We clean silt out of water tanks, culverts and settling ponds, and other contractors keep asking to buy our kit. I want us to build a tracked underwater dredging robot, 30 a year. It crawls over the floor, gathers silt and pumps it out through the 3 1/2 inch lay-flat hose that crews already own. It has to go through a 1.8 x 1.4 m hatch, pass under beams 1 m above the floor, and weigh no more than 600 kg with its fluids in, because that's what the davits lift. Loose bricks 65 mm high lie about, and it must straddle them. I want a cleared strip at least 900 mm wide.

It works 10 m down (IP68), in water from 5 to 20 °C, up to 50 m from the shore cabinet. That gives 400 V and no more than 9 kW. Pumping is 40 m3/h at 10 m head, with stones up to 38 mm. It should push into the silt with 2.5 kN, lift 30 kg of silt at the front, and travel at 8 m/min or better. If power or signal is lost everything must stop, and nothing raised may drop. The crew is two people. They drag whatever trails behind it by hand, steer by what they can see on a screen, and do the upkeep on site with ordinary spanners.

Build cost should stay under 30,000 euros without the shore cabinet. We're a plate and welding shop with a small machine shop. There's no money for moulds or casting patterns, and only two fitters for assembly.

# The design

**What has to trail behind it**

The water work alone is 40 m3/h at 10 m: 0.0111 m3/s x 98,100 Pa = 1.1 kW. Add a gathering device, two tracks and a lift, all slow and strong, and hydraulics suit the job. The question is where the oil pressure is made. A power pack ashore means two hoses of 50 m. At 30 l/min through 13 mm bore, 100 m of hose loses about 30 bar, and two people must drag it. Separate electric drives would need a gearbox of about 116:1 from 1450 rpm to each sprocket, and a sealed housing at every drive.

So I put one 7.5 kW oil-immersed motor and an 11 cm3 gear pump inside the robot, and besides the discharge hose only a 15 mm cable goes ashore. At 15 A its 2.5 mm2 cores drop 1.73 x 15 x 0.35 ohm = 9 V in 50 m. The relief valve opens at 125 bar. There the pump needs about 24 N m, and the motor gives 25.

**Two rooms under one lid**

If the whole body held air, 10 m of water would put 1 bar on the lid. Over the larger opening, 668 x 530, a 6 mm lid would see about 0.4 x 0.1 x (530/6)² = 310 MPa, and mild steel yields at 235. So the hull is the oil tank, and a 4.5 litre spring-loaded diaphragm keeps the oil 0.1 to 0.2 bar above the water. A leak then goes outward. Warming 75 l by 59 K needs 75 x 0.0007 x 59 = 3.1 l, which the diaphragm has in hand.

The electronics need air, so they get a narrow bay at the rear. Its lid opening is only 134 long: 0.5 x 0.1 x (134/6)² = 25 MPa. The bay's 4 mm floor, 166 between the walls, sees more: 0.5 x 0.1 x (166/4)² = 86 MPa, still well under 235. Every lead into the oil room is potted, so that no oil creeps along a core. Each room has a 4 mm O-ring in a groove built from 3 mm frames, which squeezes it by 25 per cent when the lid lies metal to metal. That saves milling a groove in a 740 x 770 weldment.

**Getting silt and stones to the pump**

A bare 76 mm suction mouth clears a furrow. I use an auger 250 in diameter, with opposite hands feeding the middle, in a hood 1040 wide inside. A 1020 mm blade of wear steel lifts the silt. The strip is wider than the 850 over the tracks, so the robot does not pack down what it should collect.

Stones decide the clearances. Square openings with 14 mm corner radii that measure 37.9 across the diagonal are only 35 wide, so round stones of 36 to 38 mm would stay in the hood. The guard therefore has four round 38 mm holes, 6 apart, and the cut-outs behind them are 38 + 6 + 38 = 82 wide. The holes reach 50 from the middle and the pump's mouth 48, but that mouth is a funnel and turns a stone inward. The flights clear guard, hood and blade by 48 or more, and the guard's bolt heads by 48 - 5.3 = 42.7, so a 38 mm stone cannot wedge there. Either of the two paddles in the middle can take a stall alone: 235 N m at 85 radius is 2.8 kN, on a 47 mm lever and a 90 x 10 root, or 87 MPa.

The slurry pump is bought. Its 8 cm3 motor gives 10.8 N m at 100 bar, or 2.3 kW at 2000 rpm, so 48 per cent pump efficiency is enough for clean water. The DN80 riser, 82.5 bore, runs at 2.1 m/s and ends in a spigot for the lay-flat hose.

**Raising the head**

The head hangs on two arms 350 apart, which leaves the centreline to pump and riser. One central cylinder would stand in their way, so there are two, 40/25 x 100, on one valve. Pulling at 100 bar each gives 7.7 kN. The lever is shortest with the head fully down, 113 mm; at 85 per cent that leaves 1470 N m. I estimate head, auger and silt at 142 kg. Even if all of it sat at the auger, 555 mm out, it would need 773 N m.

Counterbalance valves sit directly on the cylinders, with no hose between them and the piston, so the head stays up when power or a hose is lost.

**Tracks**

The tracks are bought, 150 x 72 x 34 links. A ten-tooth sprocket advances 720 mm a turn, so 12.5 rpm gives 9 m/min. A 315 cm3 orbital motor does that directly, without a gearbox. At 100 bar it gives 425 N m, or 425/0.1146 = 3.7 kN per track, against the 1.25 kN that each must push.

If a track stalls in reverse, both runs pull the idler with 2 x 510/0.1146 = 8.9 kN. The fork, its M20 screw and the 20 mm plate the screw turns in must carry that. The fork's yoke is worst off: 8900 x 90/4 on 40 x 20²/6 gives 75 MPa. The idler slides 40 mm, so a track can be levered on. Rollers and idlers run on 6204 bearings, with lip seals that are flushed with grease after each day's work.

**What the shop makes**

At 30 a year, with no moulds or patterns, the structure is mostly laser-cut S235 plate, folded where a fold replaces a weld. Painted mild steel costs far less than stainless, and the cost limit settles that; stainless is kept mainly for pins, axles, bolts and the fittings in the walls. Blade, stone guard and sprockets are wear steel. Hubs and rollers are turned. The valve manifold is milled from aluminium bar, because five valves on one block save the fitters a web of pipes. Pin bores and threads that must line up across welded pieces are reamed or tapped after welding.

**Hoses, cables and opening it up**

No hose passes a wall. The 12 outer oil hoses each end on a bulkhead union, so one can be changed without opening the hull. Hoses to the head hang in arches and keep their bend radius over the full lift. A strain rope takes the tether's pull off its gland, and spare cable lies coiled between two rails on the lid.

The chassis is welded first, and the pivot lugs are reamed before the track frames close off the sides. Then come wheels, motors and tracks, the power unit and manifold through the top, the electronics on one plate, and the lid. The head is built aside, pinned on, and the riser follows with a camera and two lamps.

**Against the brief**

- Hatch, 1.8 x 1.4 m: met. It is about 1.61 m long at the worst head angle and 1.24 m wide, including the auger motor's guard, which stands 150 beyond the right end plate.
- 1 m beams: met, about 830 mm at the highest point of the lift.
- 600 kg: to be weighed. My budget is 400 kg dry, but the sum of the pieces looks nearer 460. With 66 kg of oil that is still about 526.
- 65 mm bricks: met with the head raised, 79 under the travel motors and 128 under the cross members.
- 900 mm strip: met, 1020 at the blade.
- 40 m3/h at 10 m: met by the pump's rating; to be tested with silt.
- 38 mm stones: not shown. The pump is rated for 38, but such a stone has no play in the guard's holes, and paint or a tight cut would stop it. The holes must be opened a little, as far as the pump's own passage allows, and that is to be tested with stones.
- 2.5 kN push: missed on silted concrete, as far as I can reckon. The drives have it; grip is to be tested. Under water at most 526 - 75 - 460/7.85 = 392 kg, or 3.8 kN, bears on the tracks. That asks a grip of 0.65, more than silted concrete is likely to give: would the buyer take less push there?
- 30 kg lift: met at both ends of travel. Balance under water with a full, raised head is to be tested.
- 8 m/min: met, 9. At a dredging feed of 3 m/min the motors turn only 4 rpm and not quite evenly; if trials show the feed surging, they need low-speed gear sets.
- 10 m, IP68: sized for it; to be tested submerged.
- 5 to 20 °C: I estimate 36 K rise in the oil while dredging, so 56 °C in the warmest water, and the pump is unloaded at 70; to be tested. The diaphragm's 1.4 l lets oil filled at up to 32 °C cool to 5.
- 400 V, 9 kW: about 8.9 kW at the relief setting, with electronics and cable loss, if the motor is 85 per cent efficient; to be tested. Should it draw more, the relief valve must be set lower.
- 50 m: met for the supply, with 9 V drop. The coil on the lid holds only about 13 m of cable, so the rest has to be paid out from ashore.
- Stop on lost power or signal: missed on a slope. Without power the head is held, so that much is met. After half a second without a command, or 75 mm at full speed, the driver board drops every valve coil, which is to be tested. The tracks have no brake, only closed valves, and orbital motors leak under load, so on a slope it will creep: both need spring-applied, oil-released brakes, whose length and price have to be worked out and whose hold on a slope is to be tested.
- Lay-flat hose: met, 88.9 spigot.
- Two people, steering by screen: to be tested. One camera and two lamps look down ahead of the auger, but stirred silt may hide the view, which would call for an imaging sonar. The full discharge hose is heavier to drag than the cable: ashore it holds 6.2 kg of water a metre, so how it is emptied or carried has to be worked out.
- Spanner upkeep: mostly met. Blade, lid, track tension and outer hoses take spanners. So do the oil plug, stone guard and auger motor: socket heads would need hexagon keys there, as they still do on the auger bearing's ring and inside the hull. Those stay open: they need hexagon heads, or the buyer's word that keys will do. The auger motor's own guard leaves a flat spanner no swing on the front bolt, so that one takes a socket on a slim extension, to be tried past the motor's body. The price is daily greasing, and drawing off 10 l of oil before the lid is opened.
- 30,000 euros: not costed, which must be done before release, brakes included. Direct track motors, one oil pump, painted plate and no encoders serve it.
- 30 a year with two fitters: not shown; the assembly hours per robot have to be worked out.

The stone guard keeps out stones, not fingers, so the head is handled only with the tether dead. An isolator in the shore cabinet cuts all power to the tether, and whoever works on the head padlocks it off and keeps the key. The auger's top speed of 200 rpm needs the slurry pump off.

Still to do:

1. Work in the track brakes, which the model below doesn't have; release waits for them.
2. Settle the push with the buyer, also before release.
3. Open the stone guard's holes, which are still 38 mm in the model, and test them with stones.
4. Cost the robot, brakes included, also before release.

design.py (build123d, millimetres) builds the pieces and their assembly, and ends with product, the parts list, where each made piece names the folder of its shop programs. Its other words: bodies: what moves as one, the first standing still; joins: how the copies of a body hold; joints: a tree, each at 0 in the pose drawn; stops: copies that meet at the end of a range; loops: pins that close a linkage; couples: gears, screws, belts and cables; followers: pushed along until they touch; rolls: how it runs on the floor; cables: drawn only; order: each copy with the way it comes from, and how far; show: about six seconds of the product at work; along: threaded on before the wire is fixed; digs: goes into the ground; yearly: how many are made in a year; spec: the ratings, loads, sizes and flows of such a product; drives: what moves each axis; tools: tool points with their payload. Part 1 of 4:

FILE: design.py
"""Tracked underwater dredging robot. x to the right, y forward, z up; y = 0 under the sprockets."""
import math

from build123d import *


LEFT, RIGHT = SIDES = (-1, 1)
FIT_UP = 0.2  # gap round a plate that is set into others and welded
CLEARANCE = {3: 3.4, 6: 6.6, 8: 9, 10: 11, 12: 13.5, 14: 15.5}
HEXAGON = {6: (10, 4), 8: (13, 5.3), 10: (16, 6.4), 12: (18, 7.5), 14: (21, 8.8), 20: (30, 12.5)}  # ISO 4017: flats, head
NUT_HEIGHT = {8: 6.8, 14: 12.8, 20: 18}  # ISO 4032
G14, G38, G12, G34 = (13.2, 1.337), (16.7, 1.337), (21, 1.814), (26.4, 1.814)  # pipe threads G1/4, G3/8, G1/2, G3/4: diameter, pitch
FINE = 1.5  # pitch of glands, plugs and through-hull threads
GLAND_NUTS, GLAND_PLAY = {12: (15, 2.8), 20: (24, 3), 25: (30, 3.5)}, 0.5  # flats and height of their lock nuts; play in the wall
UNION_COLLAR, UNION_L, UNION_NUT_H, G14_DEPTH = 3, 24, 6, 12  # bulkhead union M20 x 1.5, with a G1/4 port in each end

# Rubber track 150 x 72 x 34
GAUGE = 700
TRACK_W, TRACK_LINKS, BELT_T, CORD_DEPTH = 150, 34, 19, 6.6
LUG_H, LUG_STAGGER = 18, 16
HORN_H, POCKET_W, POCKET_DEPTH = 16, 23, 15
WHEEL_R = 108  # sprocket's root and idler's rim
SPROCKET_Z = WHEEL_R + BELT_T + LUG_H
IDLER_Y, IDLER_Z = 861, 180

# Wheels and their bearings
TEETH, TOOTH_H, DISC_T = 10, 13, 20
HUB_D, HUB_FLANGE_D, HUB_FLANGE_T, HUB_BOLT_R, HUB_BOLTS = 66, 124, 12, 48, 6
HUB_PILOT_D = HUB_D - 0.3
TAPER_D, TAPER_L = 35, 54  # 1:10 taper of the wheel motor
TAPER_SMALL_D = TAPER_D - TAPER_L / 10
HUB_BACK = -DISC_T / 2 - HUB_FLANGE_T
KEY_W, KEY_H, KEY_L = 8, 7, 32  # DIN 6885
KEYWAY_W = KEY_W + 0.06  # D10, in the hubs
TAPER_KEYWAY_TO, TAPER_KEY_FLOOR, HUB_WASHER_T = 19.6, 12.3, 6
ROLLER_D, ROLLER_W, ROLLER_EDGE, ROLLER_WAIST_D, ROLLER_WAIST_W = 90, 96, 2, 54, 56
ROLLER_Z = BELT_T + LUG_H + ROLLER_D / 2
ROLLER_YS = [195 + 175 * k for k in range(4)]
BEARING_D, BEARING_OD, BEARING_W, SEAL_W = 20, 47, 14, 7  # 6204 and its lip seal
SEAT_D, JOURNAL_D = BEARING_OD - 0.014, BEARING_D + 0.006  # M7 round the turning outer ring, k5 in the inner
SEAT_DEPTH, WHEEL_BORE = 24, 38
CIRCLIP_T, CIRCLIP_GROOVE_D, CIRCLIP_GROOVE_W = 1.2, 19, 1.3  # DIN 471
AXLE_COLLAR_D, AXLE_TAP_DEPTH = 26, 22
SEAL_LAND_D, GREASE_WAY_D, GREASE_HOLE_D = 19.9, 5, 4  # hard chrome brings the land to 20
IDLER_HUB_W = 79

# Track frame and tensioner
FRAME_T, FRAME_END_T, FRAME_IN, FRAME_BEND_R = 6, 12, 100, 8
FRAME_LOW, FRAME_TOP, FRAME_Y0, FRAME_Y1 = 62, 225, 135, 905
FRAME_OUT, FRAME_ROOF = FRAME_IN + 2 * FRAME_T, FRAME_TOP - FRAME_T
FRAME_X = (GAUGE - FRAME_OUT) / 2  # inner cheek
FORK_T, FORK_H, FORK_NOSE, YOKE_T, GUIDE_PLAY = 8, 40, 22, 20, 1.5
FORK_OUT = FRAME_IN - GUIDE_PLAY
FORK_IN = FORK_OUT - 2 * FORK_T
FORK_THROAT = WHEEL_R + 10
FORK_BACK = FORK_THROAT + YOKE_T
FORK_TRAVEL, TENSION_SCREW_L, TENSION_PLATE_T = 40, 100, 20
TENSION_PLATE_Y = IDLER_Y - FORK_BACK - FORK_TRAVEL - TENSION_PLATE_T
GUIDE_W, GUIDE_H, GUIDE_L, GUIDE_Y, PLUG_WELD_D = 8, 10, 160, 740, 8  # the idler's hub clears the bars by 1.75 with the fork against a cheek
GUIDE_RISE = (FORK_H + GUIDE_H + GUIDE_PLAY) / 2
WINDOW_Y, WINDOW_Z, WINDOW_L, WINDOW_H = 616, 166, 104, 64
COVER_T, COVER_SCREW_YS = 4, (WINDOW_Y - 76, WINDOW_Y + 76)
AXLE_PLAY = 0.6
ROLLER_AXLE_L, IDLER_AXLE_L = FRAME_IN - AXLE_PLAY, FORK_IN - AXLE_PLAY
MOTOR_PLATE_T = 16
MOTOR_X = FRAME_X - MOTOR_PLATE_T

# Orbital wheel motor
BLOCK, BLOCK_T, MOTOR_BOLT_SQUARE, MOTOR_PILOT_D = 132, 42, 104.4, 108
MOTOR_D, MOTOR_L = 98, 116
PORT_Y, PORT_X = 28, GAUGE / 2 - 99
ELBOW_Z = 277
HOSE_D, FEED_HOSE_D = 14, 16

# Hull, box and lid
CROSS, CROSS_WALL, CROSS_VENT_D = 60, 4, 8
HULL_W, HULL_T, HULL_BEND_R, HULL_Z, HULL_Y0 = 420, 5, 6, 188, 185
HULL_Y1 = 740
HULL_IN = HULL_W - 2 * HULL_T
BOX_W, BOX_T, BOX_BEND_R, BOX_Z, BOX_TOP, BOX_Y0, BOX_Y1 = 740, 4, 10, 335, 478, 15, 785
BOX_L, BOX_Y = BOX_Y1 - BOX_Y0, (BOX_Y0 + BOX_Y1) / 2
SEAM_X = 272
FLOOR_TOP = BOX_Z + BOX_T
RIM_T, RIM_LAND, OPENING_R = 15, 17, 10  # RIM_LAND: from a bolt to the opening
RIM_Z = BOX_TOP - RIM_T
RIM_TAP_DEPTH, RIM_DRILL_DEPTH = 9, 11  # blind holes, so that no bolt leads past the seals
EYE_TAP_DEPTH, EYE_DRILL_DEPTH, EYE_CAP_D, EYE_CAP_L = 19, 25, 20, 18  # from the rim's top; 5 of the cap stay under the drill's point
CORD_D, GROOVE_AT, GROOVE_W, SEAL_FRAME_T = 4, 5, 5.5, 3  # O-ring cord, squeezed 25 per cent in a groove that it fills to 76
INNER_FRAME_LEDGE = 3  # stands over the rim's opening, for a weld from below
BULKHEAD_Y = HULL_Y0  # parts the dry bay from the oil room
LID_T, BOLT_EDGE = 6, 19
LID_TOP = BOX_TOP + SEAL_FRAME_T + LID_T
LID_PITCH_X, LID_PITCH_Y = 172, 150
LID_ROWS = (BOX_Y0 + BOLT_EDGE, BULKHEAD_Y + RIM_LAND, BOX_Y1 - BOLT_EDGE)
OPENING_W = BOX_W - 2 * (BOLT_EDGE + RIM_LAND)
OPENINGS = [((rear + front) / 2, front - rear - 2 * RIM_LAND) for rear, front in zip(LID_ROWS, LID_ROWS[1:])]  # y and length, over the dry bay and the oil room
LIFTING_EYES = [(s * LID_PITCH_X / 2, y) for y in LID_ROWS[1:] for s in SIDES]
LID_BOLTS = [(k * LID_PITCH_X, y) for y in LID_ROWS for k in (-1.5, -0.5, 0.5, 1.5) if (k * LID_PITCH_X, y) not in LIFTING_EYES]
LID_BOLTS += [(s * (BOX_W / 2 - BOLT_EDGE), BOX_Y + k * LID_PITCH_Y) for s in SIDES for k in range(-2, 3)]
PROBES = [(298, 62), (324, 68)]
FILLER, OVERFLOW, PLUG_BOSS_T = (0, 660), (0, 600), 15
BOSS_D, BOSS_L, BOSS_TAP_DEPTH, BOSS_DRILL_DEPTH = 25, 20, 13, 15.5  # blind bosses for the tether's eye, the earth and the hose clamp
RAIL_X, RAIL_H, RAIL_FLANGE, RAIL_T, RAIL_BEND_R, RAIL_L, RAIL_Y = 241, 75, 91, 5, 5, 690, 390
FITTING_Z, FITTING_PITCH, EYE_Z = 412, 51, 430
GLAND_X, EYE_X, VENT_X, SOCKET_X = [-106 + k * FITTING_PITCH for k in range(4)]
TRACK_HOSE_HOLES = [(s * 152, z) for s in SIDES for z in (306, 264)]
TETHER_D, ROPE_D = 15, 7
ROPE_GRIP = (EYE_X - 6, BOX_Y0 - 18, 404)

# Oil room
BAR_T = 12
UNIT_Y, UNIT_AXIS, UNIT_D, UNIT_L = 545, 90, 176, 320  # flange face, axis over the feet, motor's size
UNIT_Z = HULL_Z + HULL_T + BAR_T + UNIT_AXIS
UNIT_FOOT_X, UNIT_FOOT_T, UNIT_FOOT_YS = 105, 12, (UNIT_Y - 260, UNIT_Y - 60)
BELL_L, BELL_FLANGE_T, BELL_BOLT_R, GEAR_PUMP_L, GEAR_PUMP_W, GEAR_PUMP_H, GEAR_PUMP_EAR = 85, 10, 68, 80, 70, 96, 45
GEAR_PUMP_PORT, GEAR_PUMP_PORTS = 50, [(1, G34, 17), (-1, G38, 13)]  # inlet and outlet: side, thread, depth
GEAR_PUMP_PORT_Y = UNIT_Y + BELL_L + GEAR_PUMP_PORT
MANIFOLD_W, MANIFOLD_H, MANIFOLD_L, MANIFOLD_X, MANIFOLD_Y = 70, 60, 290, 226, 380
MANIFOLD_Z = FLOOR_TOP + BAR_T
MANIFOLD_BOLT_X, MANIFOLD_BOLT_Y = 24, 133
STATIONS = {name: 50 * (k - 2) for k, name in enumerate(("left track", "slurry pump", "right track", "auger", "lift"))}
COASTING = ("slurry pump", "lift")  # stations with a motor spool
# ISO 4401-03-02 face about its middle, looking down on the manifold: T, B, P, A run clockwise, and the locating pin stands between B and P
VALVE_SCREWS, VALVE_PIN = [(-20.25, -15.5), (20.25, -16.25), (20.25, 16.25), (-20.25, 15.5)], (12.75, -16.25)
VALVE_PORTS = {"P": (1.25, -10.4), "A": (-7.55, 0), "T": (1.25, 10.4), "B": (9.95, 0)}
PORT_LEVELS = {"P": 14, "A": 49, "T": 40, "B": 28}  # cross drillings over the manifold's foot
VALVE_PORT_D, CROSS_DRILL_D, GALLERY_D, PORT_DEPTH, VALVE_TAP_DEPTH, PIN_HOLE_D, PIN_HOLE_DEPTH = 6, 7, 14, 13, 10, 4, 4
G14_CORE, G38_CORE, PORT_CORE_DEPTH, CROSS_DRILL_PAST = 11.8, 15.3, 16, 4
VALVE_H, VALVE_L, COIL_D, COIL_X, PLUG_L, PLUG_Z = 46, 210, 45, 65, 40, 54
FILTER_L = 115
WORK_TEE, FEED_TEE = (19, 53, 30, 19), (24, 45, 22, 22)  # flats, length, the branch's height and its reach
TEE_NUT_H = 13  # the lift's two tees stand too close to be turned: a swivel nut holds each on a straight stud
COMPENSATOR_X, COMPENSATOR_D, COMPENSATOR_FOOT_T, COMPENSATOR_FOOT_YS = -268, 124, 5, (264, 720)
COMPENSATOR_AXIS, COMPENSATOR_PORT_Y, COMPENSATOR_FILL = COMPENSATOR_D / 2 + 3, 239, 124  # the diaphragm's travel with 1.4 l of oil in it
TAIL_L, TRACK_TAIL_L, BANJO_H, BANJO_REACH, FEED_BANJO_H = 44, 36, 11, 50, 13
DRAIN = (150, 590)

# Dry bay
TRAY_T, TRAY_W, TRAY_X0, TRAY_X1, TRAY_Y = 3, 112, -215, 328, 110
TRAY_Z = FLOOR_TOP + BAR_T
TRAY_TOP = TRAY_Z + TRAY_T
TRAY_BAR_XS = (-200, 313)
SUPPLY_X, SUPPLY_HOLES = 217, [(x, y) for x in (-58.5, 58.5) for y in (-38.5, 38.5)]
BOARD_X, BOARD_L, BOARD_W, BOARD_T, STANDOFF_H = 30, 160, 90, 1.6, 10
BOARD_HOLES = [(a * (BOARD_L / 2 - 5), b * (BOARD_W / 2 - 5)) for a in SIDES for b in SIDES]
BOARD_Z = TRAY_TOP + STANDOFF_H
BOARD_OUTPUT_XS, BOARD_INPUT_XS, BOARD_ROW_Y = [15 * (k - 4) for k in range(9)], [19 * (k - 3) for k in range(7)], 38
TERMINAL_Y, TERMINAL_W, TERMINAL_SCREW_X, TERMINAL_ENTRY = 122, 44, 42, 35
TERMINAL_Z = TRAY_TOP + TERMINAL_ENTRY
POLES, POLE_PITCH = 14, 5.2
EARTH_STUD, EARTH_BOSS, LEAK_PROBE = (-172, 140), (-250, 140), (-172, 80)
LEAD_HOLES = [(BOARD_X + x, 412 + 20 * (k % 2)) for k, x in enumerate(BOARD_OUTPUT_XS)]
OIL_SENSOR, OIL_SENSOR_L = (125, 422), 30

# Head lift
ARM_X, ARM_T, LUG_T, LUG_R, LUG_GAP = 175, 20, 10, 26, 26
PIVOT_Y, PIVOT_Z, BARREL_Z = 775, 158, 288
ROD_Y, ROD_Z = 1099, 180
LIFT_RANGE = (-13.5, 31.5)  # the ends of the cylinders' stroke
PIN_D, PIN_L, PIN_PLAY, PIN_PROUD, FLAG_T, FLAG_REACH = 20, 58, 0.1, 4, 6, 30
PIN_PLACES = [(PIVOT_Y, PIVOT_Z, 115), (PIVOT_Y, BARREL_Z, 245), (ROD_Y, ROD_Z, 60)]  # y, z, and the slope of the pin's flag
PIN_WAYS = (-1, -1, 1)  # the frame's pins go in from the middle, clear of the track frames; the rods' from outside, clear of the pump
BUSH_OD, BUSH_FLANGE_D, BUSH_FLANGE_T, BUSH_L, BUSH_PRESS = 25, 34, 2.5, 9.5, 0.06
CYLINDER_CLOSED, CYLINDER_STROKE, CYLINDER_PORT_XS, CYLINDER_PORT_Z = 270, 100, (46, 174), 35
HOLDING_VALVE_H, HOLDING_PORT_X, HOLDING_PORT_Y = 30, 205, 18
CYLINDER_SPAN = math.hypot(ROD_Y - PIVOT_Y, ROD_Z - BARREL_Z)
CYLINDER_SLOPE = math.degrees(math.atan2(ROD_Z - BARREL_Z, ROD_Y - PIVOT_Y))

# Hood and auger
HOOD_W = 1040
HOOD_T, HOOD_BEND_R, END_PLATE_T = 4, 8, 6
HOOD_Y, HOOD_HEEL_Z = 1149, 66  # inside of the back and its lower bend
HOOD_PANELS = [(177, 90), (40, 62), (50, 42), (200, 25)]  # width and slope, from the heel up
LIP_L, LIP_SLOPE = 58, -40
CARRIER_W, CARRIER_H, CARRIER_T, CARRIER_Z = 700, 162, 12, 153  # it spreads the arms' load along the folds of the hood's back
CARRIER_Y = HOOD_Y - HOOD_T - CARRIER_T
BLADE_W, BLADE_T, BLADE_BEVEL, BLADE_LAND, BLADE_BOLT_AT = 62, 8, 40, 1, 38
BLADE_BOLT_XS = [190 * (k - 2.5) for k in range(6)]
# The flights clear blade, hood and stone guard by 48 or more, and the guard's bolt heads by 42.7, so that no stone which the pump can pass wedges there
AUGER_Y, AUGER_Z, AUGER_D, AUGER_PITCH, FLIGHT_T, FLIGHTS, FLIGHT_START = 1330, 135, 250, 180, 5, 5, 50
PADDLE_R, PADDLE_W, PADDLE_T = 85, 90, 10  # 88 clear of the stone guard; 87 MPa at the root when the auger stalls
AUGER_TUBE_D, AUGER_TUBE_WALL, AUGER_TUBE_L = 76.1, 4, 1000
AUGER_HUB_PLUG, AUGER_HUB_COLLAR, AUGER_HUB_OUT, AUGER_HUB_NOSE_D = 41, 8, 17, 50
AUGER_SHAFT_D, AUGER_SHAFT_IN, AUGER_SHOULDER_D = 32, 56, 38
AUGER_KEY_W, AUGER_KEY_H, AUGER_KEY_L, AUGER_KEY_DEPTH, AUGER_KEY_AT = 10, 8, 45, 5, 29  # DIN 6885
AUGER_KEYWAY_W, AUGER_KEYWAY_TO, AUGER_KEY_FLOOR = AUGER_KEY_W + 0.06, AUGER_SHAFT_D / 2 + 3.3, AUGER_SHAFT_D / 2 - AUGER_KEY_DEPTH
AUGER_HUB_PLUG_D, SHAFT_PLAY = AUGER_TUBE_D - 2 * AUGER_TUBE_WALL - 2 * FIT_UP, 0.04
FLIGHT_BORE = AUGER_TUBE_D + 2 * FIT_UP
AUGER_END = AUGER_TUBE_L / 2 + AUGER_HUB_OUT
HEAD_X = HOOD_W / 2 + END_PLATE_T
STUB_D, STUB_OUT, STUB_FLOAT = 25, 40, 2  # the float takes up the hood's length before the ring's screws are set
RING_BACK, RING_R, RING_SCREW_Z = 1.7, 16.85, 30.8  # inner ring of the UCFL205
STUB_COLLAR_L = HEAD_X + RING_BACK - AUGER_END - STUB_FLOAT
FLANGE_BEARING_BOLTS, SAE_A_BOLTS, SAE_A_SPIGOT = 99, 106.4, 82.5  # UCFL205 and SAE A flanges
PAD_L, PAD_W, PAD_T, PAD_BORE = 140, 110, 13, SAE_A_SPIGOT + 0.05
AUGER_MOTOR_PORTS = [(18, 38), (-18, 62)]
SHROUD_T, SHROUD_BEND_R, SHROUD_OUT = 4, 8, 150  # the motor's guard
SHROUD_LINE = [(-180, 85), (85, 85), (85, -65), (-25, -65)]  # its inside, about the auger's axis
CLAMP_X, CLAMP_Z, CLAMP_PITCH, CLAMP_L, CLAMP_H, CLAMP_COVER_T = 300, 215, 29, 30, 26, 3  # DIN 3015-3, group 2

# Slurry pump and riser
INLET_Z, INLET_D, INLET_BOLT_SQUARE = 158, 76, 100
# The stone guard keeps out stones, not fingers: auger and impeller are handled only with the tether dead. Its holes pass what the pump passes
GUARD_W, GUARD_H, GUARD_T, GUARD_BAR, GUARD_HOLE_D = 130, 154, 8, 6, 38
GUARD_RAMP, GUARD_LAND = 25, 1  # stones ride up its edges
VOLUTE_AT, VOLUTE_W, OUTLET_RISE, PUMP_MOTOR_AT, PUMP_MOTOR_W = 85, 76, 170, 255, 84
RISER_Y = CARRIER_Y - VOLUTE_AT
RISER_FOOT = INLET_Z + OUTLET_RISE
PIPE_D, PIPE_WALL, ELBOW_R, MOUTH_Z = 88.9, 3.2, 76, 745  # DN80
PIPE_FLANGE_D, PIPE_FLANGE_T, PIPE_BOLT_R, PIPE_GASKET_T, PIPE_GASKET_SET = 150, 10, 62, 3, 2.4
RISER_Z = RISER_FOOT + PIPE_GASKET_SET + PIPE_FLANGE_T / 2
RISER_L = MOUTH_Z - ELBOW_R - RISER_Z
SPIGOT_L, SPIGOT_BEAD_D, SPIGOT_BEAD_AT, SPIGOT_BEAD_LAND = 55, 92, 12, 3

# Camera and lamps ride on the riser, and look down over the hood at the bed ahead of the auger
BRACKET_Z, BRACKET_W, BRACKET_T, BRACKET_BEND_R, BRACKET_REACH, BRACKET_FACE = 545, 220, 5, 5, 85, 72
CAMERA_TILT, CAMERA_AT, LAMP_X = 30, 42, 80

# Holes in the box's front wall (x, z)
LIFT_HOLES = [(s * ARM_X + e * HOLDING_PORT_Y, 395) for s in SIDES for e in SIDES]
PUMP_HOLES, AUGER_HOLES, SEA_HOLE = [(s * 130, 425) for s in SIDES], [(222, 430), (250, 395)], (0, 425)
FRONT_HOSE_HOLES = [*LIFT_HOLES, *PUMP_HOLES, *AUGER_HOLES, SEA_HOLE]
INNER_HOSE_HOLES = [place for place in FRONT_HOSE_HOLES if place != PUMP_HOLES[1]]  # the slurry pump's return opens into the oil room
FRONT_LEAD_HOLES = [(x, 425) for x in (-70, -42, 70)]  # left lamp, camera, right lamp

ON = (Align.CENTER, Align.CENTER, Align.MIN)
UNDER = (Align.CENTER, Align.CENTER, Align.MAX)


def toward(point, length, angle):
    return (point[0] + length * math.cos(math.radians(angle)), point[1] + length * math.sin(math.radians(angle)))


def circle_of(radius, count, start=0):
    return [toward((0, 0), radius, start + 360 * k / count) for k in range(count)]


def square_of(side):
    return [(a * side / 2, b * side / 2) for a in SIDES for b in SIDES]


def bent_section(plane, inside, thickness, radius):
    """The section of a bent sheet, from the corners of its inner face, clockwise."""
    with BuildSketch(plane) as section:
        with BuildLine():
            FilletPolyline(*inside, radius=radius)
            offset(amount=thickness, side=Side.LEFT)
        make_face()
    return section.sketch


def half_section(*points):
    """The outline (radius, height) of a turned piece, to be revolved about z."""
    with BuildSketch(Plane.XZ) as section:
        Polygon(*points, align=None)
    return section.sketch


def tangent_outline(large, small):
    """Two circles (x, radius) and what lies between their tangents."""
    slope = math.degrees(math.acos((large[1] - small[1]) / (small[0] - large[0])))
    with BuildSketch() as outline:
        for x, radius in (large, small):
            with Locations((x, 0)):
                Circle(radius)
        Polygon(*[toward((x, 0), radius, angle) for (x, radius), angle in ((large, -slope), (small, -slope), (small, slope), (large, slope))], align=None)
    return outline.sketch


def hexagon(flats, z, height):
    with BuildPart() as prism:
        with Locations((0, 0, z)):
            Cylinder(0.578 * flats, height, align=ON)
        chamfer(prism.edges().filter_by(GeomType.CIRCLE), 0.06 * flats)
        with BuildSketch(Plane.XY.offset(z)):
            RegularPolygon(flats / 2, 6, major_radius=False)
        extrude(amount=height, mode=Mode.INTERSECT)
    return prism.part


# ---------------------------------------------------------------- Track and running gear

def track_loop(depth):
    """The closed line (y, z) that lies `depth` outside the track's inner face, from under the sprocket forward."""
    wheels = [((0, SPROCKET_Z), WHEEL_R), ((ROLLER_YS[-1], ROLLER_Z), ROLLER_D / 2), ((IDLER_Y, IDLER_Z), WHEEL_R)]
    spans = list(zip(wheels, wheels[1:] + wheels[:1]))
    normals = [math.degrees(math.atan2(b[1] - a[1], b[0] - a[0]) - math.acos((ra - rb) / math.dist(a, b))) for (a, ra), (b, rb) in spans]
    edges = []
    for ((a, ra), (b, rb)), normal, following in zip(spans, normals, normals[1:] + normals[:1]):
        arc = [toward(b, rb + depth, normal + (following - normal) % 360 * k / 2) for k in range(3)]
        edges += [Edge.make_line(toward(a, ra + depth, normal), arc[0]), Edge.make_three_point_arc(*arc)]
    return edges


def track_stations(depth, shift):
    """One plane for each link, `depth` outside the inner face and `shift` links along: x across, z outward."""
    cord = track_loop(CORD_DEPTH)
    pitch = sum(edge.length for edge in cord) / TRACK_LINKS
    planes = []
    for k in range(TRACK_LINKS):
        run = (k + shift) % TRACK_LINKS * pitch
        for edge in cord:
            if run <= edge.length:
                break
            run -= edge.length
        point, way = edge.position_at(run / edge.length), edge.tangent_at(run / edge.length)
        planes.append(Plane((0, point.X, point.Y), (1, 0, 0), (0, way.Y, -way.X)).offset(depth - CORD_DEPTH))
    return planes


def track_lug(side):
    with BuildPart() as lug:
        for z, corners in ((-3, [(11, 23), (11, -23), (36, -23), (74, -4), (74, 23)]), (LUG_H, [(15, 14), (15, -14), (35, -14), (63, 0), (63, 14)])):
            with BuildSketch(Plane.XY.offset(z)):
                Polygon(*[(side * x, y) for x, y in corners[::side]], align=None)
        loft(ruled=True)
        with Locations((side * 36, 0, LUG_H)), GridLocations(9, 0, 4, 1):
            Box(1.5, 40, 2, mode=Mode.SUBTRACT)  # sipes
    return lug.part


def track_pad():
    """The ribbed pad over each steel core."""
    with BuildPart() as pad:
        Box(20, 34, 4)
        with Locations((0, 0, 2)), GridLocations(5, 0, 3, 1):
            Box(1.2, 34, 1.6, mode=Mode.SUBTRACT)
    return pad.part


def track_horns():
    with BuildPart() as horns:
        for side in SIDES:
            with BuildSketch(Plane.XY.offset(1)), Locations((side * 19, 0)):
                Rectangle(14, 26)
            with BuildSketch(Plane.XY.offset(-HORN_H)), Locations((side * 18, 0)):
                Rectangle(8, 12)
            loft(ruled=True)
    return horns.part


def track_pocket():
    with BuildPart() as pocket:
        with BuildSketch(Plane.YZ):
            Polygon((-24.4, -4), (24.4, -4), (13, POCKET_DEPTH), (-13, POCKET_DEPTH), align=None)
        extrude(amount=POCKET_W / 2, both=True)
        with Locations((0, 0, BELT_T)):
            Box(3, 5, 12)  # drain
    return pocket.part


def make_rubber_track():
    stagger = LUG_STAGGER / 2 / 72
    with BuildPart() as track:
        with BuildSketch(Plane.YZ):
            make_face(track_loop(BELT_T))
            make_face(track_loop(0), mode=Mode.SUBTRACT)
        extrude(amount=TRACK_W / 2, both=True)
        for side in SIDES:
            with Locations(*track_stations(BELT_T, side * stagger)):
                add(track_lug(side))
        with Locations(*track_stations(BELT_T, 0)):
            add(track_pad())
        with Locations(*track_stations(0, 0)):
            add(track_horns())
        with Locations(*track_stations(0, 0.5)):
            add(track_pocket(), mode=Mode.SUBTRACT)
        Box(2 * TRACK_W, 3 * IDLER_Y, LUG_H, align=UNDER, mode=Mode.SUBTRACT)  # the lugs flatten on the floor
    return track.part


def make_sprocket():
    with BuildPart() as sprocket:
        with BuildSketch() as outline:
            Circle(WHEEL_R)
            with PolarLocations(0, TEETH):
                Polygon((WHEEL_R - 6, -22), (WHEEL_R + TOOTH_H, -10), (WHEEL_R + TOOTH_H, 10), (WHEEL_R - 6, 22), align=None)
            fillet(outline.vertices(), 6)
            with PolarLocations(83, TEETH // 2):
                Circle(13, mode=Mode.SUBTRACT)  # lets mud out
        extrude(amount=DISC_T / 2, both=True)
        Hole(HUB_D / 2)
        with Locations(*circle_of(HUB_BOLT_R, HUB_BOLTS)):
            Hole(CLEARANCE[10] / 2)
    return sprocket.part


def make_sprocket_hub():
    front = HUB_BACK + TAPER_L
    with BuildPart() as hub:
        revolve(half_section((TAPER_D / 2, HUB_BACK), (HUB_FLANGE_D / 2 - 1, HUB_BACK), (HUB_FLANGE_D / 2, HUB_BACK + 1), (HUB_FLANGE_D / 2, -DISC_T / 2), (HUB_PILOT_D / 2, -DISC_T / 2),
                             (HUB_PILOT_D / 2, front - 2), (HUB_PILOT_D / 2 - 2, front), (TAPER_SMALL_D / 2, front)), Axis.Z)
        with Locations((TAPER_KEYWAY_TO / 2, 0)):
            Box(TAPER_KEYWAY_TO, KEYWAY_W, 2 * TAPER_L, mode=Mode.SUBTRACT)
        with Locations(*circle_of(HUB_BOLT_R, HUB_BOLTS)):
            Hole(10 / 2)
    return hub.part


def make_idler():
    with BuildPart() as idler:
        Cylinder(WHEEL_R, DISC_T)
        Hole(HUB_D / 2)
        with Locations(*circle_of(HUB_BOLT_R, HUB_BOLTS)):
            Hole(CLEARANCE[10] / 2)
        with Locations(*circle_of(78, HUB_BOLTS, 30)):
            Hole(15)
    return idler.part


def wheel_bore(width):
    """A seat for a bearing and its seal at each end, with a lead-in."""
    end = [(WHEEL_BORE / 2, width / 2 - SEAT_DEPTH), (SEAT_D / 2, width / 2 - SEAT_DEPTH), (SEAT_D / 2, width / 2 - 1), (SEAT_D / 2 + 0.5, width / 2), (0, width / 2)]
    return half_section(*end, *[(r, -z) for r, z in reversed(end)])


def make_idler_hub():
    with BuildPart() as hub:
        Cylinder(HUB_PILOT_D / 2, IDLER_HUB_W)
        chamfer(hub.edges().filter_by(GeomType.CIRCLE), 1)
        with Locations((0, 0, HUB_BACK)):
            Cylinder(HUB_FLANGE_D / 2, HUB_FLANGE_T, align=ON)
        revolve(wheel_bore(IDLER_HUB_W), Axis.Z, mode=Mode.SUBTRACT)
        with Locations(*circle_of(HUB_BOLT_R, HUB_BOLTS)):
            Hole(10 / 2)
    return hub.part


def make_roller():
    with BuildPart() as roller:
        Cylinder(ROLLER_D / 2, ROLLER_W)
        chamfer(roller.edges().filter_by(GeomType.CIRCLE), ROLLER_EDGE)
        with BuildSketch(Plane.XZ), Locations((ROLLER_WAIST_D / 2, 0)):
            Rectangle(ROLLER_D, ROLLER_WAIST_W, align=(Align.MIN, Align.CENTER))  # the guide horns pass here
        revolve(axis=Axis.Z, mode=Mode.SUBTRACT)
        revolve(wheel_bore(ROLLER_W), Axis.Z, mode=Mode.SUBTRACT)
    return roller.part


def axle(length, wheel_width):
    """Grease goes in at the +z end and comes out between the bearings. The seals run on the lands outside the circlips."""
    grooves = wheel_width - 2 * (SEAT_DEPTH - BEARING_W) + CIRCLIP_GROOVE_W
    with BuildPart() as shaft:
        Cylinder(SEAL_LAND_D / 2, length)
        chamfer(shaft.edges().filter_by(GeomType.CIRCLE), 1)
        Cylinder(JOURNAL_D / 2, grooves)
        Cylinder(AXLE_COLLAR_D / 2, wheel_width - 2 * SEAT_DEPTH)
        with BuildSketch(Plane.XZ), GridLocations(0, grooves, 1, 2), Locations((CIRCLIP_GROOVE_D / 2, 0)):
            Rectangle(2, CIRCLIP_GROOVE_W, align=(Align.MIN, Align.CENTER))
        revolve(axis=Axis.Z, mode=Mode.SUBTRACT)
        with Locations(*[Plane((0, 0, s * length / 2), z_dir=(0, 0, s)) for s in SIDES]):
            Hole(10 / 2, AXLE_TAP_DEPTH)
            Hole(8.5 / 2, AXLE_TAP_DEPTH + 4)
        with Locations((0, 0, length / 2)):
            Hole(GREASE_WAY_D / 2, length / 2 + GREASE_HOLE_D)
        with Locations(Plane.YZ):
            Hole(GREASE_HOLE_D / 2)
    return shaft.part


def make_roller_axle():
    return axle(ROLLER_AXLE_L, ROLLER_W)


def make_idler_axle():
    return axle(IDLER_AXLE_L, IDLER_HUB_W)


def make_fork_leg():
    with BuildPart() as leg:
        with Locations((0, -FORK_THROAT, 0)):
            Box(FORK_T, FORK_THROAT + FORK_NOSE, FORK_H, align=(Align.CENTER, Align.MIN, Align.CENTER))
        with Locations(Plane.YZ):
            Hole(CLEARANCE[10] / 2)
    return leg.part


def make_fork_yoke():
    """The legs stand on it, and the tension screw bears on its back: 9 kN when the track stalls in reverse."""
    with BuildPart() as yoke:
        Box(FORK_OUT, YOKE_T, FORK_H)
    return yoke.part


def cheek_cuts():
    with BuildSketch(Plane.YZ) as cuts:
        Polygon((ROLLER_YS[-1] + 45, FRAME_LOW), (FRAME_Y1, FRAME_LOW), (FRAME_Y1, IDLER_Z - 52), align=None)
        with Locations((FRAME_Y1, IDLER_Z)):
            SlotOverall(2 * (FRAME_Y1 - IDLER_Y + FORK_TRAVEL + 16), 26)  # for the idler's axle bolts
        with Locations(*[(y, ROLLER_Z) for y in ROLLER_YS]):
            Circle(CLEARANCE[10] / 2)
        with Locations((GUIDE_Y + GUIDE_L / 2, IDLER_Z + GUIDE_RISE)), GridLocations(GUIDE_L / 3, 0, 3, 1):
            Circle(PLUG_WELD_D / 2)  # the upper guide bar is plug-welded
    return cuts.sketch


def make_inner_cheek():
    with BuildPart() as cheek:
        with Locations((0, FRAME_Y0, FRAME_LOW)):
            Box(FRAME_T, FRAME_Y1 - FRAME_Y0, FRAME_ROOF - FRAME_LOW, align=(Align.CENTER, Align.MIN, Align.MIN))
        extrude(cheek_cuts(), FRAME_T, both=True, mode=Mode.SUBTRACT)
    return cheek.part


def track_frame(side):
    """Roof and outer cheek of the channel that holds the rollers and the idler's fork, with a window to the tension screw."""
    cheek = side * FRAME_IN / 2
    inside = [(-side * FRAME_OUT / 2, FRAME_ROOF), (cheek, FRAME_ROOF), (cheek, FRAME_LOW)][::side]
    with BuildPart() as frame:
        extrude(bent_section(Plane.XZ.offset(-FRAME_Y0), inside, FRAME_T, FRAME_BEND_R), FRAME_Y1 - FRAME_Y0, dir=(0, 1, 0))
        extrude(cheek_cuts(), FRAME_OUT, both=True, mode=Mode.SUBTRACT)
        with BuildSketch(Plane.XY.offset(FRAME_TOP)), Locations((0, FRAME_Y1)):
            RectangleRounded(8 - 2 * HUB_BACK, 2 * (FRAME_Y1 - IDLER_Y + FORK_TRAVEL + WHEEL_R + 4), 8)  # for the idler
        extrude(amount=-FRAME_T, mode=Mode.SUBTRACT)
        with BuildSketch(Plane.YZ):
            with Locations((WINDOW_Y, WINDOW_Z)):
                RectangleRounded(WINDOW_L, WINDOW_H, 8)
            with Locations(*[(y, WINDOW_Z) for y in COVER_SCREW_YS]):
                Circle(6 / 2)
        extrude(amount=FRAME_OUT, both=True, mode=Mode.SUBTRACT)
    return frame.part


def make_left_track_frame():
    return track_frame(LEFT)


def make_right_track_frame():
    return track_frame(RIGHT)


def frame_web(low):
    """A plate that closes the channel from its roof down to `low`."""
    with BuildSketch() as web:
        with Locations((0, low)):
            Rectangle(FRAME_IN - FIT_UP, FRAME_ROOF - low, align=(Align.CENTER, Align.MIN))
        fillet(web.vertices().group_by(Axis.Y)[-1], FRAME_BEND_R + 0.5)
    return web.sketch


def make_frame_end():
    with BuildPart() as plate:
        extrude(frame_web(FRAME_LOW), FRAME_END_T)
    return plate.part


def make_tension_plate():
    with BuildPart() as plate:
        extrude(frame_web(IDLER_Z - 40), TENSION_PLATE_T)
        with Locations((0, IDLER_Z)):
            Hole(20 / 2)
    return plate.part


def make_guide_bar():
    with BuildPart() as bar:
        Box(GUIDE_W, GUIDE_L, GUIDE_H, align=(Align.CENTER, Align.MIN, Align.CENTER))
    return bar.part


def make_tensioner_cover():
    with BuildPart() as cover:
        with BuildSketch(Plane.YZ), Locations((sum(COVER_SCREW_YS) / 2, 0)):
            RectangleRounded(COVER_SCREW_YS[1] - COVER_SCREW_YS[0] + 24, WINDOW_H + 16, 8)
        extrude(amount=COVER_T / 2, both=True)
        with Locations(Plane.YZ), Locations(*[(y, 0) for y in COVER_SCREW_YS]):
            Hole(CLEARANCE[6] / 2)
    return cover.part


def make_motor_plate():
    with BuildPart() as plate:
        with BuildSketch(Plane.YZ) as outline:
            Polygon((-80, -80), (100, -80), (175, -33), (290, -33), (290, 62), (100, 80), (-80, 80), align=None)
            fillet(outline.vertices().group_by(Axis.X)[0], 34)
            Circle(MOTOR_PILOT_D / 2 + 0.2, mode=Mode.SUBTRACT)
            with Locations(*square_of(MOTOR_BOLT_SQUARE)):
                Circle(12 / 2, mode=Mode.SUBTRACT)
        extrude(amount=MOTOR_PLATE_T / 2, both=True)
    return plate.part


def cross_member(length):
    with BuildPart() as tube:
        with BuildSketch(Plane.YZ):
            RectangleRounded(CROSS, CROSS, 2 * CROSS_WALL)
            RectangleRounded(CROSS - 2 * CROSS_WALL, CROSS - 2 * CROSS_WALL, CROSS_WALL, mode=Mode.SUBTRACT)
        extrude(amount=length / 2, both=True)
        Cylinder(CROSS_VENT_D / 2, CROSS, align=UNDER, mode=Mode.SUBTRACT)  # vents the weld, drains in use
    return tube.part


def make_rear_cross_member():
    return cross_member(2 * MOTOR_X)


def make_front_cross_member():
    return cross_member(2 * FRAME_X)


# ---------------------------------------------------------------- Hull, box and lid
# Walls are drawn flat as seen from behind: their x is the robot's x, their y the height over the floor.

def make_hull():
    half, floor = HULL_IN / 2, HULL_Z + HULL_T
    with BuildPart() as hull:
        extrude(bent_section(Plane.XZ.offset(-HULL_Y0), [(half, BOX_Z), (half, floor), (-half, floor), (-half, BOX_Z)], HULL_T, HULL_BEND_R), HULL_Y1 - HULL_Y0, dir=(0, 1, 0))
        with Locations((*DRAIN, floor)):
            Hole(CLEARANCE[14] / 2, HULL_T)
    return hull.part


def hull_wall(holes):
    with BuildPart() as wall:
        with BuildSketch() as outline:
            with Locations((0, HULL_Z + HULL_T)):
                Rectangle(HULL_IN - FIT_UP, BOX_Z - HULL_Z - HULL_T, align=(Align.CENTER, Align.MIN))
            fillet(outline.vertices().group_by(Axis.Y)[0], HULL_BEND_R + 0.5)
        extrude(amount=HULL_T)
        for place in holes:
            with Locations(place):
                Hole((20 + GLAND_PLAY) / 2)
    return wall.part


def make_hull_rear_wall():
    return hull_wall(TRACK_HOSE_HOLES)


def make_hull_front_wall():
    return hull_wall([])


def box_plan(inset):
    with BuildSketch() as plan:
        with Locations((0, BOX_Y)):
            RectangleRounded(BOX_W - 2 * inset, BOX_L - 2 * inset, BOX_BEND_R + BOX_T - inset)
    return plan.sketch


def opening(length, beyond=0):
    """One of the rim's openings, or the line that runs `beyond` outside it."""
    with BuildSketch() as outline:
        RectangleRounded(OPENING_W + 2 * beyond, length + 2 * beyond, OPENING_R + beyond)
    return outline.sketch


def make_box_floor():
    with BuildPart() as floor:
        extrude(box_plan(BOX_T + FIT_UP / 2), BOX_T)
        with BuildSketch(), Locations((0, (HULL_Y0 + HULL_Y1) / 2)):
            RectangleRounded(HULL_IN - 40, HULL_Y1 - HULL_Y0 - 30, 15)
        extrude(amount=BOX_T, mode=Mode.SUBTRACT)
    return floor.part


def make_box_side():
    x, y = BOX_W / 2 - BOX_T, BOX_L / 2 - BOX_T
    with BuildPart() as side:
        extrude(bent_section(Plane.XY, [(SEAM_X, y), (x, y), (x, -y), (SEAM_X, -y)], BOX_T, BOX_BEND_R), BOX_TOP - BOX_Z, dir=(0, 0, 1))
    return side.part


def box_wall(width, low, high, holes):
    with BuildPart() as wall:
        with Locations((0, (low + high) / 2)):
            Box(width, high - low, BOX_T, align=ON)
        for place, thread in holes:
            with Locations(place):
                Hole((thread + GLAND_PLAY) / 2)
    return wall.part


def make_box_rear_wall():
    return box_wall(2 * SEAM_X, BOX_Z, BOX_TOP, [((EYE_X, EYE_Z), 8), *[((x, FITTING_Z), d) for x, d in ((GLAND_X, 25), (VENT_X, 20), (SOCKET_X, 20))]])


def make_box_front_wall():
    return box_wall(2 * SEAM_X, BOX_Z, BOX_TOP, [*[(place, 20) for place in FRONT_HOSE_HOLES], *[(place, 12) for place in FRONT_LEAD_HOLES]])


def make_bulkhead():
    return box_wall(BOX_W - 2 * BOX_T - FIT_UP, FLOOR_TOP, RIM_Z, [((GLAND_X, TERMINAL_Z), 20), *[(place, 12) for place in (*LEAD_HOLES, OIL_SENSOR)]])


def make_rim():
    with BuildPart() as rim:
        extrude(box_plan(BOX_T + FIT_UP / 2), RIM_T)
        for y, length in OPENINGS:
            extrude(Pos(0, y) * opening(length), RIM_T, mode=Mode.SUBTRACT)
        with Locations(*[(x, y, RIM_T) for x, y in LID_BOLTS]):
            Hole(8 / 2, RIM_TAP_DEPTH)
            Hole(6.8 / 2, RIM_DRILL_DEPTH)
        with Locations(*LIFTING_EYES):
            Hole(12 / 2)
    return rim.part


def make_seal_frame():
    """Welded on the rim and tapped with it. It is the outer wall of the seals' grooves, and the lid is bolted down on it metal to metal."""
    with BuildPart() as frame:
        extrude(box_plan(2 * BOX_T), SEAL_FRAME_T)
        for y, length in OPENINGS:
            extrude(Pos(0, y) * opening(length, GROOVE_AT + GROOVE_W / 2), SEAL_FRAME_T, mode=Mode.SUBTRACT)
        with Locations(*LID_BOLTS):
            Hole(8 / 2)
        with Locations(*LIFTING_EYES):
            Hole(12 / 2)
    return frame.part


def inner_frame(length):
    """The inner wall of a seal's groove: the water presses the cord against it."""
    with BuildPart() as frame:
        extrude(opening(length, GROOVE_AT - GROOVE_W / 2), SEAL_FRAME_T)
        extrude(opening(length, -INNER_FRAME_LEDGE), SEAL_FRAME_T, mode=Mode.SUBTRACT)
    return frame.part


def make_dry_bay_frame():
    return inner_frame(OPENINGS[0][1])


def make_oil_room_frame():
    return inner_frame(OPENINGS[1][1])


def lid_gasket(length):
    """A ring of round cord as it lies in its groove, before the lid squeezes it."""
    with BuildPart() as gasket:
        with BuildSketch(Plane.XZ), Locations((OPENING_W / 2 + GROOVE_AT, 0)):
            Circle(CORD_D / 2)
        sweep(path=opening(length, GROOVE_AT).wire())
    return gasket.part


def make_dry_bay_gasket():
    return lid_gasket(OPENINGS[0][1])


def make_oil_room_gasket():
    return lid_gasket(OPENINGS[1][1])


def make_eye_cap():
    """Closes a lifting eye's hole from below, and takes the ends of tap and drill."""
    with BuildPart() as cap:
        Cylinder(EYE_CAP_D / 2, EYE_CAP_L, align=UNDER)
        Hole(12 / 2, EYE_TAP_DEPTH - RIM_T)
        Hole(10.2 / 2, EYE_DRILL_DEPTH - RIM_T)
    return cap.part


def make_plug_boss():
    return pipe(40, 10, PLUG_BOSS_T)  # tapped M20 x 1.5 for a plug or valve, as DIN 910


def make_blind_boss():
    with BuildPart() as boss:
        Cylinder(BOSS_D / 2, BOSS_L, align=UNDER)
        Hole(8 / 2, BOSS_TAP_DEPTH)
        Hole(6.8 / 2, BOSS_DRILL_DEPTH)
    return boss.part


def make_lid():
    with BuildPart() as lid:
        extrude(box_plan(0), LID_T)
        for places, d in ((LID_BOLTS, CLEARANCE[8]), (LIFTING_EYES, CLEARANCE[12]), (PROBES, 12), ([FILLER, OVERFLOW], CLEARANCE[14])):
            with Locations(*places):
                Hole(d / 2)
    return lid.part


def make_rail():
    with BuildPart() as rail:
        extrude(bent_section(Plane.XZ, [(RAIL_T, 0), (RAIL_T, RAIL_H - RAIL_T), (RAIL_FLANGE, RAIL_H - RAIL_T)], RAIL_T, RAIL_BEND_R), RAIL_L / 2, both=True)
    return rail.part


def tapped_bar(span, width, thread):
    with BuildPart() as bar:
        with BuildSketch():
            RectangleRounded(span + width + 6, width, 4)
        extrude(amount=BAR_T)
        with GridLocations(span, 0, 2, 1):
            Hole(thread / 2)
    return bar.part


def make_motor_bar():
    return tapped_bar(2 * UNIT_FOOT_X, 40, 10)


def make_mounting_bar():
    return tapped_bar(2 * MANIFOLD_BOLT_X, 34, 8)


def make_manifold():
    """Five size 03 stations on one pressure gallery. A and B open to -x; T drains to +x, into the oil room."""
    half, gallery, stations = MANIFOLD_W / 2, VALVE_PORTS["P"][0], STATIONS.values()
    with BuildPart() as manifold:
        Box(MANIFOLD_W, MANIFOLD_L, MANIFOLD_H, align=ON)
        with Locations(*[Plane((gallery, s * MANIFOLD_L / 2, PORT_LEVELS["P"]), z_dir=(0, s, 0)) for s in SIDES]):
            Hole(GALLERY_D / 2, MANIFOLD_L / 2 + 1)
            Hole(G38[0] / 2, PORT_DEPTH)
            Hole(G38_CORE / 2, PORT_CORE_DEPTH)
        for name, (x, y) in VALVE_PORTS.items():
            with Locations(*[(x, station + y, MANIFOLD_H) for station in stations]):
                Hole(VALVE_PORT_D / 2, MANIFOLD_H - PORT_LEVELS[name])
        for name, side in (("A", LEFT), ("B", LEFT), ("T", RIGHT)):
            x, y = VALVE_PORTS[name]
            with Locations(*[Plane((side * half, station + y, PORT_LEVELS[name]), z_dir=(side, 0, 0)) for station in stations]):
                Hole(CROSS_DRILL_D / 2, half - side * x + CROSS_DRILL_PAST)
                if name != "T":
                    Hole(G14[0] / 2, PORT_DEPTH)
                    Hole(G14_CORE / 2, PORT_CORE_DEPTH)
        with Locations(*[(0, station, MANIFOLD_H) for station in stations]):
            with Locations(*VALVE_SCREWS):
                Hole(5 / 2, VALVE_TAP_DEPTH)
                Hole(4.2 / 2, VALVE_TAP_DEPTH + 2)
            with Locations(VALVE_PIN):
                Hole(PIN_HOLE_D / 2, PIN_HOLE_DEPTH)
        with GridLocations(2 * MANIFOLD_BOLT_X, 2 * MANIFOLD_BOLT_Y, 2, 2):
            Hole(CLEARANCE[8] / 2)
    return manifold.part


TRAY_BOLTS = [(x, TRAY_Y + s * MANIFOLD_BOLT_X) for x in TRAY_BAR_XS for s in SIDES]
SUPPLY_SCREWS = [(SUPPLY_X + x, TRAY_Y + y) for x, y in SUPPLY_HOLES]
BOARD_POSTS = [(BOARD_X + x, TRAY_Y + y) for x, y in BOARD_HOLES]
TERMINAL_SCREWS = [(GLAND_X + s * TERMINAL_SCREW_X, TERMINAL_Y) for s in SIDES]


def make_electronics_plate():
    with BuildPart() as plate:
        with BuildSketch(), Locations(((TRAY_X0 + TRAY_X1) / 2, TRAY_Y)):
            RectangleRounded(TRAY_X1 - TRAY_X0, TRAY_W, 6)
        extrude(amount=TRAY_T)
        for places, d in ((TRAY_BOLTS, CLEARANCE[8]), (SUPPLY_SCREWS, CLEARANCE[3]), ([*BOARD_POSTS, *TERMINAL_SCREWS, LEAK_PROBE], 3), ([EARTH_STUD], CLEARANCE[8])):
            with Locations(*places):
                Hole(d / 2)
    return plate.part


def make_valve_driver_board():
    with BuildPart() as board:
        Box(BOARD_L, BOARD_W, BOARD_T, align=ON)
        with Locations(*BOARD_HOLES):
            Hole(3.2 / 2)
    return board.part


# ---------------------------------------------------------------- Head
# Side plates are drawn in the robot's (y, z), about their own middle plane.

def pin_holes(y, z, flag):
    """The pin's bore, and the tapped hole that holds its flag."""
    with BuildSketch() as holes:
        with Locations((y, z)):
            Circle(PIN_D / 2)
        with Locations(toward((y, z), FLAG_REACH, flag)):
            Circle(8 / 2)
    return holes.sketch


def make_pivot_lug():
    with BuildPart() as lug:
        with BuildSketch(Plane.YZ) as outline:
            with Locations((HULL_Y1, PIVOT_Z - LUG_R)):
                Rectangle(PIVOT_Y - HULL_Y1, LUG_R, align=(Align.MIN, Align.MIN))
            with Locations((PIVOT_Y, PIVOT_Z), (PIVOT_Y, BARREL_Z)):
                Circle(LUG_R)
            with Locations((HULL_Y1, PIVOT_Z)):
                Rectangle(BOX_Y1 - HULL_Y1, BOX_Z - PIVOT_Z, align=(Align.MIN, Align.MIN))  # carries the box's front wall and its lifting eyes
            fillet(outline.vertices().filter_by_position(Axis.Y, PIVOT_Z + 1, BARREL_Z - 1) + outline.vertices().filter_by_position(Axis.Y, BARREL_Z + 1, BOX_Z - 1), 10)
            for pin in PIN_PLACES[:2]:
                add(pin_holes(*pin), mode=Mode.SUBTRACT)
        extrude(amount=LUG_T / 2, both=True)
    return lug.part


def make_rod_lug():
    with BuildPart() as lug:
        with BuildSketch(Plane.YZ) as outline:
            Polygon((CARRIER_Y, ROD_Z - LUG_R), (CARRIER_Y, ROD_Z + 44), (ROD_Y - 24, ROD_Z + LUG_R), (ROD_Y - 24, ROD_Z - LUG_R), align=None)
            fillet(outline.vertices().group_by(Axis.X)[0], 20)
            add(pin_holes(*PIN_PLACES[2]), mode=Mode.SUBTRACT)
        extrude(amount=LUG_T / 2, both=True)
    return lug.part

def make_arm():
    foot = CARRIER_Z - CARRIER_H / 2 + 16
    with BuildPart() as arm:
        with BuildSketch(Plane.YZ) as outline:
            Polygon((PIVOT_Y - 28, PIVOT_Z - 28), (PIVOT_Y + 50, PIVOT_Z - 28), (CARRIER_Y - 110, foot), (CARRIER_Y, foot), (CARRIER_Y, foot + 54), (CARRIER_Y - 100, foot + 54), (PIVOT_Y + 60, PIVOT_Z + 28), (PIVOT_Y - 28, PIVOT_Z + 28), align=None)
            fillet(outline.vertices().group_by(Axis.X)[0], 27)
            with Locations((PIVOT_Y, PIVOT_Z)):
                Circle(BUSH_OD / 2, mode=Mode.SUBTRACT)
        extrude(amount=ARM_T / 2, both=True)
    return arm.part


def make_bush():
    outside = (BUSH_OD + BUSH_PRESS) / 2
    with BuildPart() as bush:
        revolve(half_section((PIN_D / 2, -BUSH_L), (outside - 0.5, -BUSH_L), (outside, 1 - BUSH_L), (outside, 0), (BUSH_FLANGE_D / 2, 0), (BUSH_FLANGE_D / 2, BUSH_FLANGE_T), (PIN_D / 2, BUSH_FLANGE_T)), Axis.Z)
    return bush.part


def make_pin():
    with BuildPart() as pin:
        Cylinder((PIN_D - PIN_PLAY) / 2, PIN_L, align=UNDER)
        chamfer(pin.edges().filter_by(GeomType.CIRCLE), 1)
    return pin.part


def make_pin_flag():
    with BuildPart() as flag:
        extrude(tangent_outline((0, 17), (FLAG_REACH, 10)), FLAG_T)
        Hole(PIN_D / 2)
        with Locations((FLAG_REACH, 0)):
            Hole(CLEARANCE[8] / 2)
    return flag.part


HOOD_HEEL = (HOOD_Y, HOOD_HEEL_Z)
HOOD_LINE = [toward(HOOD_HEEL, LIP_L, LIP_SLOPE), HOOD_HEEL]
for width, slope in HOOD_PANELS:
    HOOD_LINE.append(toward(HOOD_LINE[-1], width, slope))
LIP = Plane((0, *HOOD_HEEL), (1, 0, 0), (0, *toward((0, 0), 1, LIP_SLOPE + 90)))  # inner face of the lip; y runs to its edge


def inlet_holes():
    with BuildSketch() as holes:
        RectangleRounded(2 * GUARD_HOLE_D + GUARD_BAR, 2 * GUARD_HOLE_D + GUARD_BAR, GUARD_HOLE_D / 2)
        with Locations(*square_of(INLET_BOLT_SQUARE)):
            Circle(CLEARANCE[8] / 2)
    return holes.sketch


def make_hood():
    with BuildPart() as hood:
        extrude(bent_section(Plane.YZ, HOOD_LINE, HOOD_T, HOOD_BEND_R), HOOD_W / 2, both=True)
        extrude(Plane.XZ.offset(-HOOD_Y) * Pos(0, INLET_Z) * inlet_holes(), HOOD_T, mode=Mode.SUBTRACT)
        with Locations(LIP), Locations(*[(x, BLADE_BOLT_AT) for x in BLADE_BOLT_XS]):
            Hole(CLEARANCE[8] / 2, HOOD_T)
    return hood.part


def make_carrier_plate():
    with BuildPart() as plate:
        with BuildSketch(), Locations((0, CARRIER_Z - INLET_Z)):
            RectangleRounded(CARRIER_W, CARRIER_H, 10)
        extrude(amount=CARRIER_T)
        extrude(inlet_holes(), CARRIER_T, mode=Mode.SUBTRACT)
    return plate.part


def make_stone_guard():
    run = (GUARD_T - GUARD_LAND) / math.tan(math.radians(GUARD_RAMP))
    edge = [(GUARD_H / 2, 0), (GUARD_H / 2, GUARD_LAND), (GUARD_H / 2 - run, GUARD_T)]
    with BuildPart() as guard:
        with BuildSketch(Plane.YZ):
            Polygon(*edge, *[(-y, z) for y, z in reversed(edge)], align=None)
        extrude(amount=GUARD_W / 2, both=True)
        with BuildSketch(), Locations(*square_of(GUARD_HOLE_D + GUARD_BAR)):
            Circle(GUARD_HOLE_D / 2)
        extrude(amount=GUARD_T, mode=Mode.SUBTRACT)
        with Locations(*square_of(INLET_BOLT_SQUARE)):
            Hole(CLEARANCE[8] / 2)
    return guard.part


def make_blade():
    run = (BLADE_T - BLADE_LAND) / math.tan(math.radians(BLADE_BEVEL))
    with BuildPart() as blade:
        with BuildSketch(Plane.YZ):
            Polygon((0, 0), (BLADE_W, 0), (BLADE_W, BLADE_LAND), (BLADE_W - run, BLADE_T), (0, BLADE_T), align=None)
        extrude(amount=HOOD_W / 2 - 10, both=True)
        with Locations(*[(x, 20) for x in BLADE_BOLT_XS]):
            Hole(8 / 2)
    return blade.part


def end_plate(bore, bolts, bolt_d):
    heel, tip = (HOOD_Y - 10, 30), HOOD_LINE[-1]
    crown = [toward(point, 10, (a[1] + b[1]) / 2 + 90) for point, a, b in zip(HOOD_LINE[2:], HOOD_PANELS, HOOD_PANELS[1:])]
    with BuildPart() as plate:
        with BuildSketch(Plane.YZ) as outline:
            Polygon(heel, (HOOD_Y + 25, 6), (AUGER_Y + 70, 6), (AUGER_Y + AUGER_D / 2, 70), (AUGER_Y + AUGER_D / 2, 260), toward(tip, 14, 70), *reversed(crown), align=None)
            fillet(outline.vertices(), 8)
            with Locations((AUGER_Y, AUGER_Z)):
                Circle(bore / 2, mode=Mode.SUBTRACT)
                with Locations(*bolts):
                    Circle(bolt_d / 2, mode=Mode.SUBTRACT)
        extrude(amount=END_PLATE_T / 2, both=True)
    return plate.part


def make_bearing_end_plate():
    return end_plate(AUGER_SHOULDER_D + 4, circle_of(FLANGE_BEARING_BOLTS / 2, 2, 90), CLEARANCE[14])


def make_motor_end_plate():
    return end_plate(SAE_A_SPIGOT + 2.5, circle_of(SAE_A_BOLTS / 2, 2), CLEARANCE[12])


def make_motor_pad():
    """Faced and bored once it is welded to its end plate. A flanged mandrel in it holds that plate square to the far one for welding to the hood."""
    with BuildPart() as pad:
        with BuildSketch():
            RectangleRounded(PAD_L, PAD_W, 12)
        extrude(amount=PAD_T)
        Hole(PAD_BORE / 2)
        with GridLocations(SAE_A_BOLTS, 0, 2, 1):
            Hole(12 / 2)
    return pad.part


def make_motor_guard():
    """Stands out beyond the auger's motor, and covers its hoses. It is open to the rear, and to the side for the motor to go in."""
    rear, top = SHROUD_LINE[0]
    with BuildPart() as guard:
        extrude(bent_section(Plane.YZ, SHROUD_LINE, SHROUD_T, SHROUD_BEND_R), SHROUD_OUT, dir=(1, 0, 0))
        with BuildSketch(Plane.XY.offset(top)), Locations((SHROUD_OUT, rear)):
            Polygon((0, 0), (0, 100), (-55, 0), align=None)
        extrude(amount=SHROUD_T, mode=Mode.SUBTRACT)
    return guard.part


def pipe(d, wall, length):
    with BuildPart() as tube:
        Cylinder(d / 2, length, align=ON)
        Hole(d / 2 - wall)
    return tube.part


def make_auger_tube():
    return pipe(AUGER_TUBE_D, AUGER_TUBE_WALL, AUGER_TUBE_L)


def make_auger_hub():
    """The two hubs are welded in last, on one mandrel, once the tube with its flights is straightened."""
    plug, bore, nose = AUGER_HUB_PLUG_D / 2, AUGER_SHAFT_D / 2, AUGER_HUB_NOSE_D / 2
    with BuildPart() as hub:
        revolve(half_section((bore, -AUGER_HUB_PLUG), (plug - 1, -AUGER_HUB_PLUG), (plug, 1 - AUGER_HUB_PLUG), (plug, 0), (AUGER_TUBE_D / 2, 0), (AUGER_TUBE_D / 2, AUGER_HUB_COLLAR),
                             (nose, AUGER_HUB_COLLAR), (nose, AUGER_HUB_OUT), (bore + 0.5, AUGER_HUB_OUT), (bore, AUGER_HUB_OUT - 0.5)), Axis.Z)
        with Locations((AUGER_KEYWAY_TO / 2, 0)):
            Box(AUGER_KEYWAY_TO, AUGER_KEYWAY_W, 3 * AUGER_HUB_PLUG, mode=Mode.SUBTRACT)
    return hub.part


def flight(left_hand):
    """Half a turn of the auger's screw. Where it is steeper, the plate measures more along the axis."""
    radii = (FLIGHT_BORE / 2, AUGER_D / 4, AUGER_D / 2)
    top = [(r, FLIGHT_T / 2 * math.hypot(1, AUGER_PITCH / (2 * math.pi * r))) for r in radii]
    with BuildPart() as sector:
        with BuildSketch(Plane.XZ):
            with BuildLine():
                faces = [ThreePointArc(*[(r, s * z) for r, z in top]) for s in SIDES]
                for end in (0, 1):
                    Line(faces[0] @ end, faces[1] @ end)
            make_face()
        sweep(path=Edge.make_helix(AUGER_PITCH, AUGER_PITCH / 2 - FIT_UP, radii[1], lefthand=left_hand), is_frenet=True)
    return sector.part


def make_left_hand_flight():
    return flight(True)
